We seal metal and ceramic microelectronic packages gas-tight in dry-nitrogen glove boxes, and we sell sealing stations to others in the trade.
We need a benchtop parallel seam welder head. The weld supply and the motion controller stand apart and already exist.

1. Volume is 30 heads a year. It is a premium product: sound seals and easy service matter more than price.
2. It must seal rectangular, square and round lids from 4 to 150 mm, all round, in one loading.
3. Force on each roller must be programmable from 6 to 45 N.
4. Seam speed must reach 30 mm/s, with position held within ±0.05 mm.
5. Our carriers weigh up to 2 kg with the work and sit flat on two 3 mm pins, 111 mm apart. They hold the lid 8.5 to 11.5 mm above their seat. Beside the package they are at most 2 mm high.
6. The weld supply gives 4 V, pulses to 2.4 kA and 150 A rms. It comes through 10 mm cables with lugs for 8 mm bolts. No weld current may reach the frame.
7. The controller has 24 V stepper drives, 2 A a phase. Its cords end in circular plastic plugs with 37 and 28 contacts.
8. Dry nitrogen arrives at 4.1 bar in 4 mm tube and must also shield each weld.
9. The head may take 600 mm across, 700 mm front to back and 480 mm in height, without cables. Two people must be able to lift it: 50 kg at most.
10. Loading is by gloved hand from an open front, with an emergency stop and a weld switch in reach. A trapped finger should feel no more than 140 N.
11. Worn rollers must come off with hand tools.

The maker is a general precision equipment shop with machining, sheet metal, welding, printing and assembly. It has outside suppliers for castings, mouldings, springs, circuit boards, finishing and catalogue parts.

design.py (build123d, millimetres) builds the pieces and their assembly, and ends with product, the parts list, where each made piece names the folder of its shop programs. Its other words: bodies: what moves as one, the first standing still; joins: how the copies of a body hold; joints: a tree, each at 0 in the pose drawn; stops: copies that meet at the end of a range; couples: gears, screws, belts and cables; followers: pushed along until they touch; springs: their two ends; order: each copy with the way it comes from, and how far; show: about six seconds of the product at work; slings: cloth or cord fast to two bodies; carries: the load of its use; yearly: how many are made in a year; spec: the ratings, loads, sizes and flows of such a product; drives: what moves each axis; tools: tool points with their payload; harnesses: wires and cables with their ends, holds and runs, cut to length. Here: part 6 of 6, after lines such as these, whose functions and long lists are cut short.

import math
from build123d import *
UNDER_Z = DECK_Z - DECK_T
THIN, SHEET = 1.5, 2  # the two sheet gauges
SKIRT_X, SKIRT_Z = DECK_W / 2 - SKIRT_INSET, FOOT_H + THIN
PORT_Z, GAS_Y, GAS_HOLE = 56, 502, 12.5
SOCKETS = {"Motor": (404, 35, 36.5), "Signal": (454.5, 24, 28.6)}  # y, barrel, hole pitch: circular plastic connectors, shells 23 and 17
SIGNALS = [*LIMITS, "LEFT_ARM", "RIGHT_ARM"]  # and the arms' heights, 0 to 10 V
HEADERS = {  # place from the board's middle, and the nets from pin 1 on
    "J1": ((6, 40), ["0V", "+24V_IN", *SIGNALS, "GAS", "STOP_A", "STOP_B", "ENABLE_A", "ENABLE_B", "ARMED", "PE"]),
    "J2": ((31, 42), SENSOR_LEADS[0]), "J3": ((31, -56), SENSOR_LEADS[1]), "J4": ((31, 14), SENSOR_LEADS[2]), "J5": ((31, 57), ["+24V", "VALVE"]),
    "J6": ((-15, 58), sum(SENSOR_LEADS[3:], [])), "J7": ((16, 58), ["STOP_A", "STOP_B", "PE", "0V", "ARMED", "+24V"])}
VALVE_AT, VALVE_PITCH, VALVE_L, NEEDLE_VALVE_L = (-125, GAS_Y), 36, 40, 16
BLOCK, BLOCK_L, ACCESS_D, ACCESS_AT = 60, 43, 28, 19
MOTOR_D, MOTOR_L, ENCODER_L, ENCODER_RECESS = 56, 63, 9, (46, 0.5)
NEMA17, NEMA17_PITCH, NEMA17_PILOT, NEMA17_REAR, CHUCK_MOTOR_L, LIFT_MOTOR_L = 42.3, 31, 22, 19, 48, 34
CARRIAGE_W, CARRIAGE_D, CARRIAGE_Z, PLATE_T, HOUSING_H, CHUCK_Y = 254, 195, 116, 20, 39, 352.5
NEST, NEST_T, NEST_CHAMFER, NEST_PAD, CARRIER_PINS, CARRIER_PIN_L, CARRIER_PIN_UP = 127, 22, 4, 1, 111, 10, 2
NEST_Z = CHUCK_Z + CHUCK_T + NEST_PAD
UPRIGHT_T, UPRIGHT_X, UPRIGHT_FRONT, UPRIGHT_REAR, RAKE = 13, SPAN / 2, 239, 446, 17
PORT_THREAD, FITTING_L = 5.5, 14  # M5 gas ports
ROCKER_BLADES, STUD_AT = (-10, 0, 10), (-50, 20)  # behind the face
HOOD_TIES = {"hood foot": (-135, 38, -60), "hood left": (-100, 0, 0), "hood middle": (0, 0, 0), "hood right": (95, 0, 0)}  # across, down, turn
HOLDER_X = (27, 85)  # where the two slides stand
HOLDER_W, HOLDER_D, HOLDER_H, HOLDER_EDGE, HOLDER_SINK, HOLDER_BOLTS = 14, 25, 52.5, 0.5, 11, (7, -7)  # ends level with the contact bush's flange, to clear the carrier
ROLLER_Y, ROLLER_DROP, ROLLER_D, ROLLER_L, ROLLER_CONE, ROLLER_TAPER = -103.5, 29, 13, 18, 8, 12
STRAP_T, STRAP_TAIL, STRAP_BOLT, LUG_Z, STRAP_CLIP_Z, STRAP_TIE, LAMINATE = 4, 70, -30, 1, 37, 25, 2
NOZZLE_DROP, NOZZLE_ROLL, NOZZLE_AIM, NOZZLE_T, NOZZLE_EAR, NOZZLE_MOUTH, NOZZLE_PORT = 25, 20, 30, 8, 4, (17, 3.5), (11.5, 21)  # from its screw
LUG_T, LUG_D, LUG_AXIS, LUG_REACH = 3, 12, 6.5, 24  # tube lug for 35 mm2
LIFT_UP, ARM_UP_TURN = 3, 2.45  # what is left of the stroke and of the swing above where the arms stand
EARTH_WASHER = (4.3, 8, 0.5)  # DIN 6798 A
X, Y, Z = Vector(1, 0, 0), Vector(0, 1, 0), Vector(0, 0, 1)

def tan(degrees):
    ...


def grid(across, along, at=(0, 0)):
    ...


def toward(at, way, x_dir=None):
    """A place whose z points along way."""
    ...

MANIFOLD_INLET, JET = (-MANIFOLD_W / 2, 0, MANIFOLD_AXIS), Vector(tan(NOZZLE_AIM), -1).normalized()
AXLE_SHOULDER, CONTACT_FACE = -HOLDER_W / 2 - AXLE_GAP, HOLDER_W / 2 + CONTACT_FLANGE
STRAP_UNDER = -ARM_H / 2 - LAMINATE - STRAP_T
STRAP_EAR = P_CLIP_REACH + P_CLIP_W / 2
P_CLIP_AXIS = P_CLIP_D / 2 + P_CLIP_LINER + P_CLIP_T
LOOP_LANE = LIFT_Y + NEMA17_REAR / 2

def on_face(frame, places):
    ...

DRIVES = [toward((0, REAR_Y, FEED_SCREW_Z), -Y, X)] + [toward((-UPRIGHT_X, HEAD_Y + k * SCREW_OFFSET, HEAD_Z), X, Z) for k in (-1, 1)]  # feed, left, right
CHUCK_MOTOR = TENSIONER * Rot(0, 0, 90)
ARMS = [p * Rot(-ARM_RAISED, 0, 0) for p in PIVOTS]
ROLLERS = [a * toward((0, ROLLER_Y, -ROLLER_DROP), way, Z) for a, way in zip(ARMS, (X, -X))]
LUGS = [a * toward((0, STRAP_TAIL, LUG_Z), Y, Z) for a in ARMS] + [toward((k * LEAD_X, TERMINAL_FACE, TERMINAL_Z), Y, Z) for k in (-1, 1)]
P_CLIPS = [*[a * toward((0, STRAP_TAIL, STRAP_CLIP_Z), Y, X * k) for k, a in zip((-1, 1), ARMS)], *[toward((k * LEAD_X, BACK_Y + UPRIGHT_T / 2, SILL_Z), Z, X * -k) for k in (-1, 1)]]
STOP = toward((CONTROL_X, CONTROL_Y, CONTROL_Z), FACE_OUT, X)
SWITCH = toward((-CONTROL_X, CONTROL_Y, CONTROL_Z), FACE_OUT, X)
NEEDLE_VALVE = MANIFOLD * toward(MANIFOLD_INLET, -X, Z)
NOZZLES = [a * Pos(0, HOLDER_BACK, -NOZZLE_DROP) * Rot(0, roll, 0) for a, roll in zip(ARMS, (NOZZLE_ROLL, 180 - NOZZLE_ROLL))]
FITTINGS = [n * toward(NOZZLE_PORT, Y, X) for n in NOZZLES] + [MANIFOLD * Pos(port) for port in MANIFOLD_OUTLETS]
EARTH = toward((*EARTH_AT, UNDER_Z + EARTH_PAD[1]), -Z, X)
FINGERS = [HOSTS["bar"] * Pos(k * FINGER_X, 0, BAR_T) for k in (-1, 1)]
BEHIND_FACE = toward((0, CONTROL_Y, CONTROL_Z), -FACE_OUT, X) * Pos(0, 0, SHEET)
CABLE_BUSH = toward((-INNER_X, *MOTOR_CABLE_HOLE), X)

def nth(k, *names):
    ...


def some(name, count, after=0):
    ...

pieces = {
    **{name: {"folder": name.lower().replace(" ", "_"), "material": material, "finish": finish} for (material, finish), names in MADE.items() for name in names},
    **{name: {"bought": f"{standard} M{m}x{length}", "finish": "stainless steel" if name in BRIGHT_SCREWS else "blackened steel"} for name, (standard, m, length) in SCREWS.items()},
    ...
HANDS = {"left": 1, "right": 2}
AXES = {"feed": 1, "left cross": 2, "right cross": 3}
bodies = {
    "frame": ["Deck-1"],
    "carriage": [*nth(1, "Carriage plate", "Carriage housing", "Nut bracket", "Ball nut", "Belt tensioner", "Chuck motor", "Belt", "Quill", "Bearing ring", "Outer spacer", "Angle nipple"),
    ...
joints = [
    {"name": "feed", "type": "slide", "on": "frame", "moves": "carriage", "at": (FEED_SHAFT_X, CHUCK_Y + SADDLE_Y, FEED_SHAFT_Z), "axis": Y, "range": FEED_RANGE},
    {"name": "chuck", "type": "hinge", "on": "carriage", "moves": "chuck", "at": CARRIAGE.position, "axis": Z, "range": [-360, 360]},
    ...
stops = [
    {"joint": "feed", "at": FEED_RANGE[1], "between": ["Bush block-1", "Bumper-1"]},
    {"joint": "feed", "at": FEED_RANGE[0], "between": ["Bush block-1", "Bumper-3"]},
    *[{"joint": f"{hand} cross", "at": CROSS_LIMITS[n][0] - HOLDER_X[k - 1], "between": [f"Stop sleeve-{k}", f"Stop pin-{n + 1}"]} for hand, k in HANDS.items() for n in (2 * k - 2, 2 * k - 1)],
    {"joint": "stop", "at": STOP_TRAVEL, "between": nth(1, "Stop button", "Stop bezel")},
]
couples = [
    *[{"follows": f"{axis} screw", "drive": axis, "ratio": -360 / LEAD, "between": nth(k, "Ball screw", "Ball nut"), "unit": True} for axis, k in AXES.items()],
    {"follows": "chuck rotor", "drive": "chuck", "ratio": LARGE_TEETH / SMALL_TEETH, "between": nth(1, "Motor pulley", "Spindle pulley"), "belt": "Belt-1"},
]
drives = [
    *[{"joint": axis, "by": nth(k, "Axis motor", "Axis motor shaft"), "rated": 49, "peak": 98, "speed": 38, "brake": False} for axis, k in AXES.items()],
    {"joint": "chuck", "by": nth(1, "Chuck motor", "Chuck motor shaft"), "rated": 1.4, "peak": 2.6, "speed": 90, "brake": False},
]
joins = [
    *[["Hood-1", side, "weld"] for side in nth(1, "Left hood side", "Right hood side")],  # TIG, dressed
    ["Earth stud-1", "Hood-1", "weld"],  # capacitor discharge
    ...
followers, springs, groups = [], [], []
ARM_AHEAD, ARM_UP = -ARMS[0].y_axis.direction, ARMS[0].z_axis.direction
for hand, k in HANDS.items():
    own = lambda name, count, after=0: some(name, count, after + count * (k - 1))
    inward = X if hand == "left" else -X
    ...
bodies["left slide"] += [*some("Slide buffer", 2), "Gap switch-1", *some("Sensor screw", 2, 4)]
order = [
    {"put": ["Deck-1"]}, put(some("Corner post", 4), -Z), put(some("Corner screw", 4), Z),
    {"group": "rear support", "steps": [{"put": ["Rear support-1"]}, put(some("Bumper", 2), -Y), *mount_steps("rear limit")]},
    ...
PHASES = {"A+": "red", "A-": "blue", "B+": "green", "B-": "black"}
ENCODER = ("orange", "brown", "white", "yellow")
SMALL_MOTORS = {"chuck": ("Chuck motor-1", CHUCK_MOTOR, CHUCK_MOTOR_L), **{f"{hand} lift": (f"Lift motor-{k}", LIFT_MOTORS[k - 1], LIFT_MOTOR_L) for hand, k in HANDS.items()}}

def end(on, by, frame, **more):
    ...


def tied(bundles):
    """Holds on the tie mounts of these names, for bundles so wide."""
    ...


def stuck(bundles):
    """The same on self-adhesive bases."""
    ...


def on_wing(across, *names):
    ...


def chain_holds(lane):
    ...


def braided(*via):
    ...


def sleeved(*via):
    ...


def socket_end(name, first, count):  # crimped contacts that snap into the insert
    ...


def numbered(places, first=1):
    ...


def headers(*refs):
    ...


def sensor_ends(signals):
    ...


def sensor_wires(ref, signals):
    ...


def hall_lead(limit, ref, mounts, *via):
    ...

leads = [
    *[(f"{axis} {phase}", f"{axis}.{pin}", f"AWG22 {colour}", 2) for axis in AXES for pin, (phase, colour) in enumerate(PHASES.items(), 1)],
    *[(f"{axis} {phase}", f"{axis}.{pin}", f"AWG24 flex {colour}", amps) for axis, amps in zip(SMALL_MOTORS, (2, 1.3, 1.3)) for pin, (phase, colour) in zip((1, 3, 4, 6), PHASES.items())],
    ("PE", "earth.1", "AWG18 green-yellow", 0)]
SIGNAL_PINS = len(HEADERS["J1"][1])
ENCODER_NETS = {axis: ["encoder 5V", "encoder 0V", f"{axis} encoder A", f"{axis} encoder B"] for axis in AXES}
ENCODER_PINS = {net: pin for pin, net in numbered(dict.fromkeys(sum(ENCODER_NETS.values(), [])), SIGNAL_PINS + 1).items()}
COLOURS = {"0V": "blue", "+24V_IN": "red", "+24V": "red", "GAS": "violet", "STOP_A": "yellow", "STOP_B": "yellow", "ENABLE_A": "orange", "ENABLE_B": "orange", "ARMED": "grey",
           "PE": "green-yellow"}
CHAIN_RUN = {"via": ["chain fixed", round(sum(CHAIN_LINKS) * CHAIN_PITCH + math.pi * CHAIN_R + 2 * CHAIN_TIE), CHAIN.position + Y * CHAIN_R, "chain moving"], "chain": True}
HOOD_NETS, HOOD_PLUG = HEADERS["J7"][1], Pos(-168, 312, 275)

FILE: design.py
harnesses = [
    {"name": "Motors", "after": "@skirt",
     "ends": {"socket": socket_end("Motor", 1, len(leads)), "encoders": socket_end("Signal", SIGNAL_PINS + 1, len(ENCODER_PINS)),
              "earth": end("Earth screw-1", "ring M4", EARTH * toward((0, 0, EARTH_WASHER[2]), X, Z)),
              **{axis: end(f"Encoder cap-{k}", "JST XH 8", DRIVES[k - 1] * toward((-MOTOR_D / 2 - 8, 0, -BLOCK_L - MOTOR_L - 3), -X, Y), fitted_in_place=True, keyed="by sleeve marks")
                 for axis, k in AXES.items()},
              **{axis: end(motor, "JST PH 6", flange * toward((0, NEMA17 / 2, 5.5 - length), Y, X)) for axis, (motor, flange, length) in SMALL_MOTORS.items()}},
     "holds": {"fork": {"at": (-145, SOCKETS["Motor"][0], PORT_Z), "along": X}, "bush": {"by": "Cable bush-1", "at": CABLE_BUSH.position - X * UPRIGHT_T / 2, "along": -X},
               **tied({"feed motor": 5.5, "foot": 9, "upright": 9, "riser": 5.5, "bar end": 5.5, "bar": 5.5,
                       "left fixed": 4, "right fixed": 4, "left moving": 4, "right moving": 4}), **chain_holds(1), **on_wing(4, "wing front", "wing middle", "wing rear")},
     "runs": [["socket", 37, "fork"], ["fork", 95, (-126, 440, 74), "earth"], sleeved("encoders", 80, (-158, 450, 62), (-158, 425, 64), "fork"),
              braided("fork", 85, (-120, 425, 66), "feed motor", 115, (-64, 515, 62), "feed"),
              braided("fork", 112, (-122, 402, 50), (-106, 378, 28), "wing rear", 86, "wing middle", 108, (-94, 215, 18), (-88, 178, 18), "wing front",
                      84, (-45, 168, 18), (-39, 184, 18), (-39, 206, 27), "chain fixed"),
              CHAIN_RUN, ["chain moving", 58, (-42, 282, 74), (-41, 281, 86), "chuck"],
              braided("fork", 135, (-124, 388, 60), (-145, 372, 70), (-168, 380, 92), "foot", 70, "upright", 74, (-167, 417, 222), "bush"),
              braided("bush", 148, (-235, 402, 229), (-263, 380, 226), (-296, 364, 234), "left cross"),
              braided("bush", 133, (-250, 428, 226), (-293, 432, 232), "right cross"),
              braided("upright", 148, (-168, 444, 240), "riser", 122, "bar end", 87, "bar"),
              *[braided("bar", 140, (-14, 420, 404), (k * 4, 397, 405), (k * 16, 372, 404), f"{hand} fixed",
                        205, (k * x, 365, 395), (k * (x + 28), 365, 367), (k * x, 365, 339), f"{hand} moving") for hand, k, x in (("left", -1, 68), ("right", 1, 124))],
              *[[f"{hand} moving", 55, (x - k * 16, 362, 346), f"{hand} lift"] for hand, k, x in zip(HANDS, (-1, 1), HOLDER_X)]],
     "wires": [[net, f"socket.{pin}", to, size, amps] for pin, (net, to, size, amps) in enumerate(leads, 1)],
     "cables": [{"kind": "4x0.08 screened cable", "d": 3, "from": "encoders", "to": axis,
                 "cores": [[net, ENCODER_PINS[net], str(len(PHASES) + n), colour, 0.05] for n, (net, colour) in enumerate(zip(nets, ENCODER), 1)]}
                for axis, nets in ENCODER_NETS.items()]},
    {"name": "Signals", "after": "@skirt", "ends": {"socket": socket_end("Signal", 1, SIGNAL_PINS), **headers("J1")}, "holds": stuck({"skirt": 8}),
     "runs": [braided("socket", 130, (-158, 450, 48), (-160, 425, 26), (-182, 392, 24), "skirt", 115, (-182, 330, 24), (-158, 308, 22), (-143, 305, 38), "J1")],
     "wires": [[net, f"socket.{pin}", f"J1.{pin}", f"AWG24 flex {COLOURS.get(net, 'white')}", 0.3] for pin, net in enumerate(HEADERS["J1"][1], 1)]},
    hall_lead("REAR", "J2", ["rear limit"], 90, (-85, 455, 42), (-113, 445, 50), "rear limit", 125, (-112, 380, 48), (-114, 322, 48)),
    hall_lead("FRONT", "J3", ["front limit", "front lead"], 90, (-85, 14, 42), (-113, 24, 50), "front limit", 95, "front lead", 95, (-118, 172, 64), (-117, 197, 52)),
    {"name": "Zero switch lead", "after": "@skirt", "ends": sensor_ends(["ZERO"]) | headers("J4"),
     "holds": chain_holds(-1) | on_wing(3, "zero wing"),
     "runs": [sleeved("ZERO", 136, (-43, 371, 96), (-35, 335, 92), (-32, 298, 88), (-32, 289, 80), (-33, 294, 72), "chain moving"), CHAIN_RUN,
              sleeved("chain fixed", 149, (-33, 206, 27), (-34, 186, 18), (-44, 165, 17), (-68, 157, 18), (-95, 167, 19), "zero wing", 112, (-112, 232, 25), (-116, 268, 32), "J4")],
     "wires": sensor_wires("J4", ["ZERO"])},
    {"name": "Valve lead", "after": "@skirt", "ends": {"coil": end("Gas valve-1", "lead", toward((VALVE_AT[0], GAS_Y - 12, UNDER_Z - 12), -Y, X)), **headers("J5")},
     "holds": tied({"valve": 3}), "runs": [sleeved("coil", 105, "valve", 85, (-116, 358, 66), (-117, 334, 53), "J5")],
     "wires": [[net, f"J5.{pin}", f"coil.{pin}", f"AWG24 flex {COLOURS.get(net, 'black')}", 0.1] for pin, net in enumerate(HEADERS["J5"][1], 1)]},
    {"name": "Head", "after": "@skirt",
     "ends": {**headers("J6", "J7"), **sensor_ends(SIGNALS[3:]), "hood": {"by": "Micro-Fit 2x3", "at": HOOD_PLUG.position, "out": -Z, "row": Y, "mates": "Hood.head"}},
     "holds": {"fork": {"at": (-156, 350, 44), "along": Y + Z},
               **tied({"signal foot": 8, "signal fork": 8, "signal riser": 6, "limits left": 6, "limits middle": 5.5, "limits right": 3,
                       "left motor": 4, "right motor": 3, "left plate": 4, "right plate": 3}),
               **{f"{hand} bracket": {"tie": f"Lead bracket-{k}", "at": (FINGERS[k - 1] * Pos(0, LOOP_LANE, SHEET + 1.5)).position, "along": X} for hand, k in HANDS.items()}},
     "runs": [["J6", 45, (-163, 331, 40), "fork"], ["J7", 47, (-143, 331, 40), "fork"],
              braided("fork", 101, (-156, 364, 70), (-158, 366, 92), "signal foot", 85, "signal fork"),
              sleeved("signal fork", 95, (-170, 355, 236), (-168, 322, 244), "hood"),
              braided("signal fork", 135, (-178, 355, 246), (-178, 330, 275), "signal riser", 130, (-176, 336, 378), (-166, 368, 405), "limits left", 75, "limits middle"),
              sleeved("limits left", 48, (-122, 385, 422), "LEFT_OUT"), sleeved("limits middle", 65, (-40, 393, 423), "RIGHT_IN"),
              sleeved("limits middle", 115, (-10, 381, 417), (16, 387, 424), "LEFT_IN"),
              sleeved("limits middle", 150, (0, 377, 412), "limits right", 65, (99, 393, 423), "RIGHT_OUT"),
              sleeved("limits middle", 100, (-40, 375, 408), (-24, 356, 406), "left bracket"), sleeved("limits middle", 130, (-10, 360, 413), "right bracket"),
              *[sleeved(f"{hand} bracket", 155, (k * bend, 335, 403), (k * (bend + 17), 335, 386), (k * bend, 335, 369), f"{hand} motor",
                        85, (x - k * 10, 322, 369), (x - k * 3, 300, 362), f"{hand} plate", 105, (x - 8, 299, 300), (x - 15, 303, 276), (x - 15, 318, 269), f"{hand.upper()}_ARM")
                for hand, k, x, bend in zip(HANDS, (-1, 1), HOLDER_X, (66, 122))],
              sleeved("left plate", 65, (33, 297, 313), (48, 296, 316), "GAP")],
     "wires": sensor_wires("J6", SIGNALS[3:]) + [[net, f"J7.{pin}", f"hood.{pin}", f"AWG22 flex {COLOURS[net]}", 0.1] for pin, net in enumerate(HOOD_NETS, 1)]},

    {"name": "Hood", "after": "Stop contacts-1",
     "ends": {"head": {"by": "Micro-Fit 2x3", "at": HOOD_PLUG.position, "out": Z, "row": Y, "mates": "Head.hood", "after": "@hood"},
              "switch": end("Weld switch-1", "spade 6.3", SWITCH * toward((0, 0, -28), -Z, X), pins=numbered(on_face(SWITCH * Pos(0, 0, -28), [(x, 0) for x in ROCKER_BLADES]))),
              "stop": end("Stop contacts-1", "ferrule", STOP * toward((0, 0, -42), -Z, X), pins=numbered(on_face(STOP * Pos(0, 0, -42), grid(18, 14)))),
              "earth": end("Earth stud-1", "ring M4", BEHIND_FACE * toward((*STUD_AT, 1), -X, Z))},
     "holds": stuck(dict.fromkeys(HOOD_TIES, 4)),
     "runs": [sleeved("head", 135, (-166, 308, 322), (-160, 282, 325), (-148, 264, 340), "hood foot", 58, "hood left"),
              ["hood left", 110, (-119, 292, 396), (-126, 320, 388), (-142, 326, 384), "switch"],
              ["hood left", 50, "earth"], sleeved("hood left", 105, "hood middle", 100, "hood right"), ["hood right", 115, (118, 292, 396), (124, 322, 388), (141, 332, 383), "stop"]],
     "wires": [*[[net, f"head.{pin}", to, f"AWG22 flex {COLOURS[net]}", 0.1] for pin, (net, to) in enumerate(zip(HOOD_NETS, ("stop.1", "stop.2", "earth.1", "switch.3", "switch.2", "stop.3")), 1)],
               ["RUN", "stop.4", "switch.1", "AWG22 flex white", 0.1]]},
    *[{"name": f"Weld lead {hand}", "after": "Clip screw-4",
       "ends": {side: end(f"Lug screw-{n}", "ring M8", LUGS[n - 1] * toward((LUG_REACH, 0, LUG_AXIS), X, Z), drawn=f"Cable lug-{n}")
                for side, n in (("strap", k), ("terminal", k + 2))},
       "holds": {name: {"by": f"P-clip liner-{n}", "at": (P_CLIPS[n - 1] * Pos(0, 0, P_CLIP_AXIS)).position, "along": P_CLIPS[n - 1].y_axis.direction}
                 for name, n in (("arm clip", k), ("sill clip", k + 2))},
       "runs": [["strap", STRAP_CLIP_Z - LUG_Z - LUG_REACH, "arm clip", 212, "sill clip", 57, "terminal"]],
       "wires": [[f"weld {hand}", "terminal.1", "strap.1", "35 mm2 silicone black", 150]]} for hand, k in HANDS.items()],
    {"name": "Gas feed", "after": "@skirt",
     "ends": {"inlet": end("Gas inlet-1", "fitting", toward((16 - SKIRT_X, GAS_Y, PORT_Z), X)), "valve": end("Gas valve-1", "fitting", toward((VALVE_AT[0] - VALVE_L / 2, GAS_Y, PORT_Z), -X))},
     "runs": [["inlet", 39, "valve"]], "cables": [{"kind": "black PU hose", "d": 4, "from": "inlet", "to": "valve"}]},
    {"name": "Purge hose", "after": "@skirt",
     "ends": {"valve": end("Gas valve-1", "fitting", toward((VALVE_AT[0] + VALVE_L / 2, GAS_Y, PORT_Z), X)), "needle": end("Needle valve-1", "fitting", NEEDLE_VALVE * Pos(0, 0, NEEDLE_VALVE_L))},
     "holds": tied(dict.fromkeys(("hose", "hose middle", "hose riser", "hose end"), 4)),
     "runs": [["valve", 305, (-86, 484, 50), (-115, 450, 40), (-160, 410, 34), (-166, 368, 55), (-168, 362, 91), "hose",
               135, (-166, 366, 186), (-160, 400, 190), (-167, 428, 198), "hose middle", 140, (-166, 456, 262), (-162, 482, 295), "hose riser",
               130, (-170, 520, 370), (-145, 555, 376), "hose end", 80, "needle"]],
     "cables": [{"kind": "black PU hose", "d": 4, "from": "valve", "to": "needle"}]},
    *[{"name": f"Nozzle hose {hand}", "after": "Clip screw-4",
       "ends": {side: end(f"Hose fitting-{n}", "fitting", FITTINGS[n - 1] * Pos(0, 0, FITTING_L)) for side, n in (("nozzle", k), ("manifold", k + 2))},
       "holds": {name: {"tie": f"Weld strap-{k}", "at": (ARMS[k - 1] * Pos(inward * (edge + 2), y, z)).position, "along": along} for name, edge, y, z, along in (
           ("strap", HOLDER_W / 2, STRAP_TIE, STRAP_UNDER + STRAP_T / 2, ARM_AHEAD), ("ear", STRAP_EAR, STRAP_TAIL - STRAP_T / 2, STRAP_CLIP_Z, ARM_UP))},
       "runs": [["nozzle", 85, "strap", 80, "ear", 185, "manifold"]],
       "cables": [{"kind": "black PU hose", "d": 4, "from": "manifold", "to": "nozzle"}]} for (hand, k), inward in zip(HANDS.items(), (1, -1))],
]

LID_W, LID_L, TOUCH, LOAD_AT = 50, 90, 2.5, -115
SEAM = ROLLERS[0].position.Y + 2 - CHUCK_Y
TREAD, TREAD_D = CONTACT_FACE + ROLLER_L - ROLLER_CONE / 2, ROLLER_D - ROLLER_CONE * tan(ROLLER_TAPER)  # where a cone rolls, from its holder's middle


def both(joint, value):
    return {f"{hand} {joint}": value for hand in HANDS}


def spaced(width):
    """The cross slides with both treads on the edges of a lid so wide."""
    return {f"{hand} cross": k * (width / 2 + TREAD) - x for hand, k, x in zip(HANDS, (-1, 1), HOLDER_X)}


def rolled(length):
    return both("roller", round(math.degrees(2 * length / TREAD_D)))


product = {
    "name": "Parallel seam welder head",
    "yearly": 30,
    "pieces": pieces, "bodies": bodies, "joins": joins, "joints": joints, "stops": stops, "couples": couples, "followers": followers, "springs": springs, "drives": drives,
    "tools": [{"on": "Nest-1", "at": (0, CHUCK_Y, CARRIAGE_Z + NEST_Z + NEST_T), "payload_kg": 2},
              *[{"on": f"Roller-{k}", "at": (ROLLERS[k - 1] * Pos(0, 0, TREAD)).position, "payload_kg": 0} for k in HANDS.values()]],
    "carries": [{"on": ["Nest-1"], "newtons": 118}],  # both rollers at 49 N, and the work with its carrier
    "slings": [[cover, "frame", "carriage"] for cover in nth(1, "Front bellows", "Rear bellows")],  # pleated cloth between metal flanges, which folds evenly
    "harnesses": harnesses,
    "order": order,
    "show": [
        {"move": {"feed": LOAD_AT, **spaced(LID_W), **both("lift", -LIFT_UP)}, "seconds": 1.2},
        {"move": {"feed": SEAM - LID_L / 2}, "seconds": 0.3},
        {"move": both("lift", TOUCH), "seconds": 0.3},
        {"move": {"feed": SEAM + LID_L / 2, **rolled(LID_L)}, "seconds": 1.6, "steady": True},
        {"move": both("lift", -LIFT_UP), "seconds": 0.3},
        {"move": {"chuck": 90, "feed": SEAM + LID_W / 2, **spaced(LID_L)}, "seconds": 1},
        {"move": both("lift", TOUCH), "seconds": 0.3},
        {"move": {"feed": SEAM - LID_W / 2, **rolled(LID_L - LID_W)}, "seconds": 0.9, "steady": True},
        {"move": both("lift", -LIFT_UP), "seconds": 0.3},
        {"move": {"chuck": 0, "feed": 0, **both("cross", 0), **both("lift", 0)}, "seconds": 1},
    ],
    "spec": {
        "size": [628, 537, None],
        "grams": 41000,
        "mates": [["Motor block-2", "NEMA 23 mount", (DRIVES[1] * Pos(0, 0, -BLOCK_L)).position, -X], ["Belt tensioner-1", "NEMA 17 mount", CHUCK_MOTOR.position, -Z],
                  ["Gas manifold-1", "M5", NEEDLE_VALVE.position, -X], ["Nest-1", f"carrier pins 3 at {CARRIER_PINS}"],
                  ["Motor socket-1", "circular plastic connector shell 23"], ["Signal socket-1", "circular plastic connector shell 17"], ["Weld terminal-1", "cable lug for an 8 mm bolt"]],
        "wetted": [*nth(1, "Gas inlet", "Gas valve", "Needle valve", "Gas manifold"), *some("Hose fitting", 4), *some("Purge nozzle", 2)],
        "meets": ["N2"], "bar": 4.1, "volts": 24, "watts": 90, "rpm": 15, "range_c": [15, 35],
        "loads": [{"on": f"Roller-{k}", "newtons": 49, "way": Z, "at": (ROLLERS[k - 1] * Pos(0, 0, TREAD)).position} for k in HANDS.values()],
        "flows": [{"of": "nitrogen", "bar": 4.1, "in": (-SKIRT_X - 15, GAS_Y, PORT_Z), "out": (n * Pos(Vector(NOZZLE_MOUTH) - JET * 2)).position, "bore": 1.8} for n in NOZZLES],
    },
}
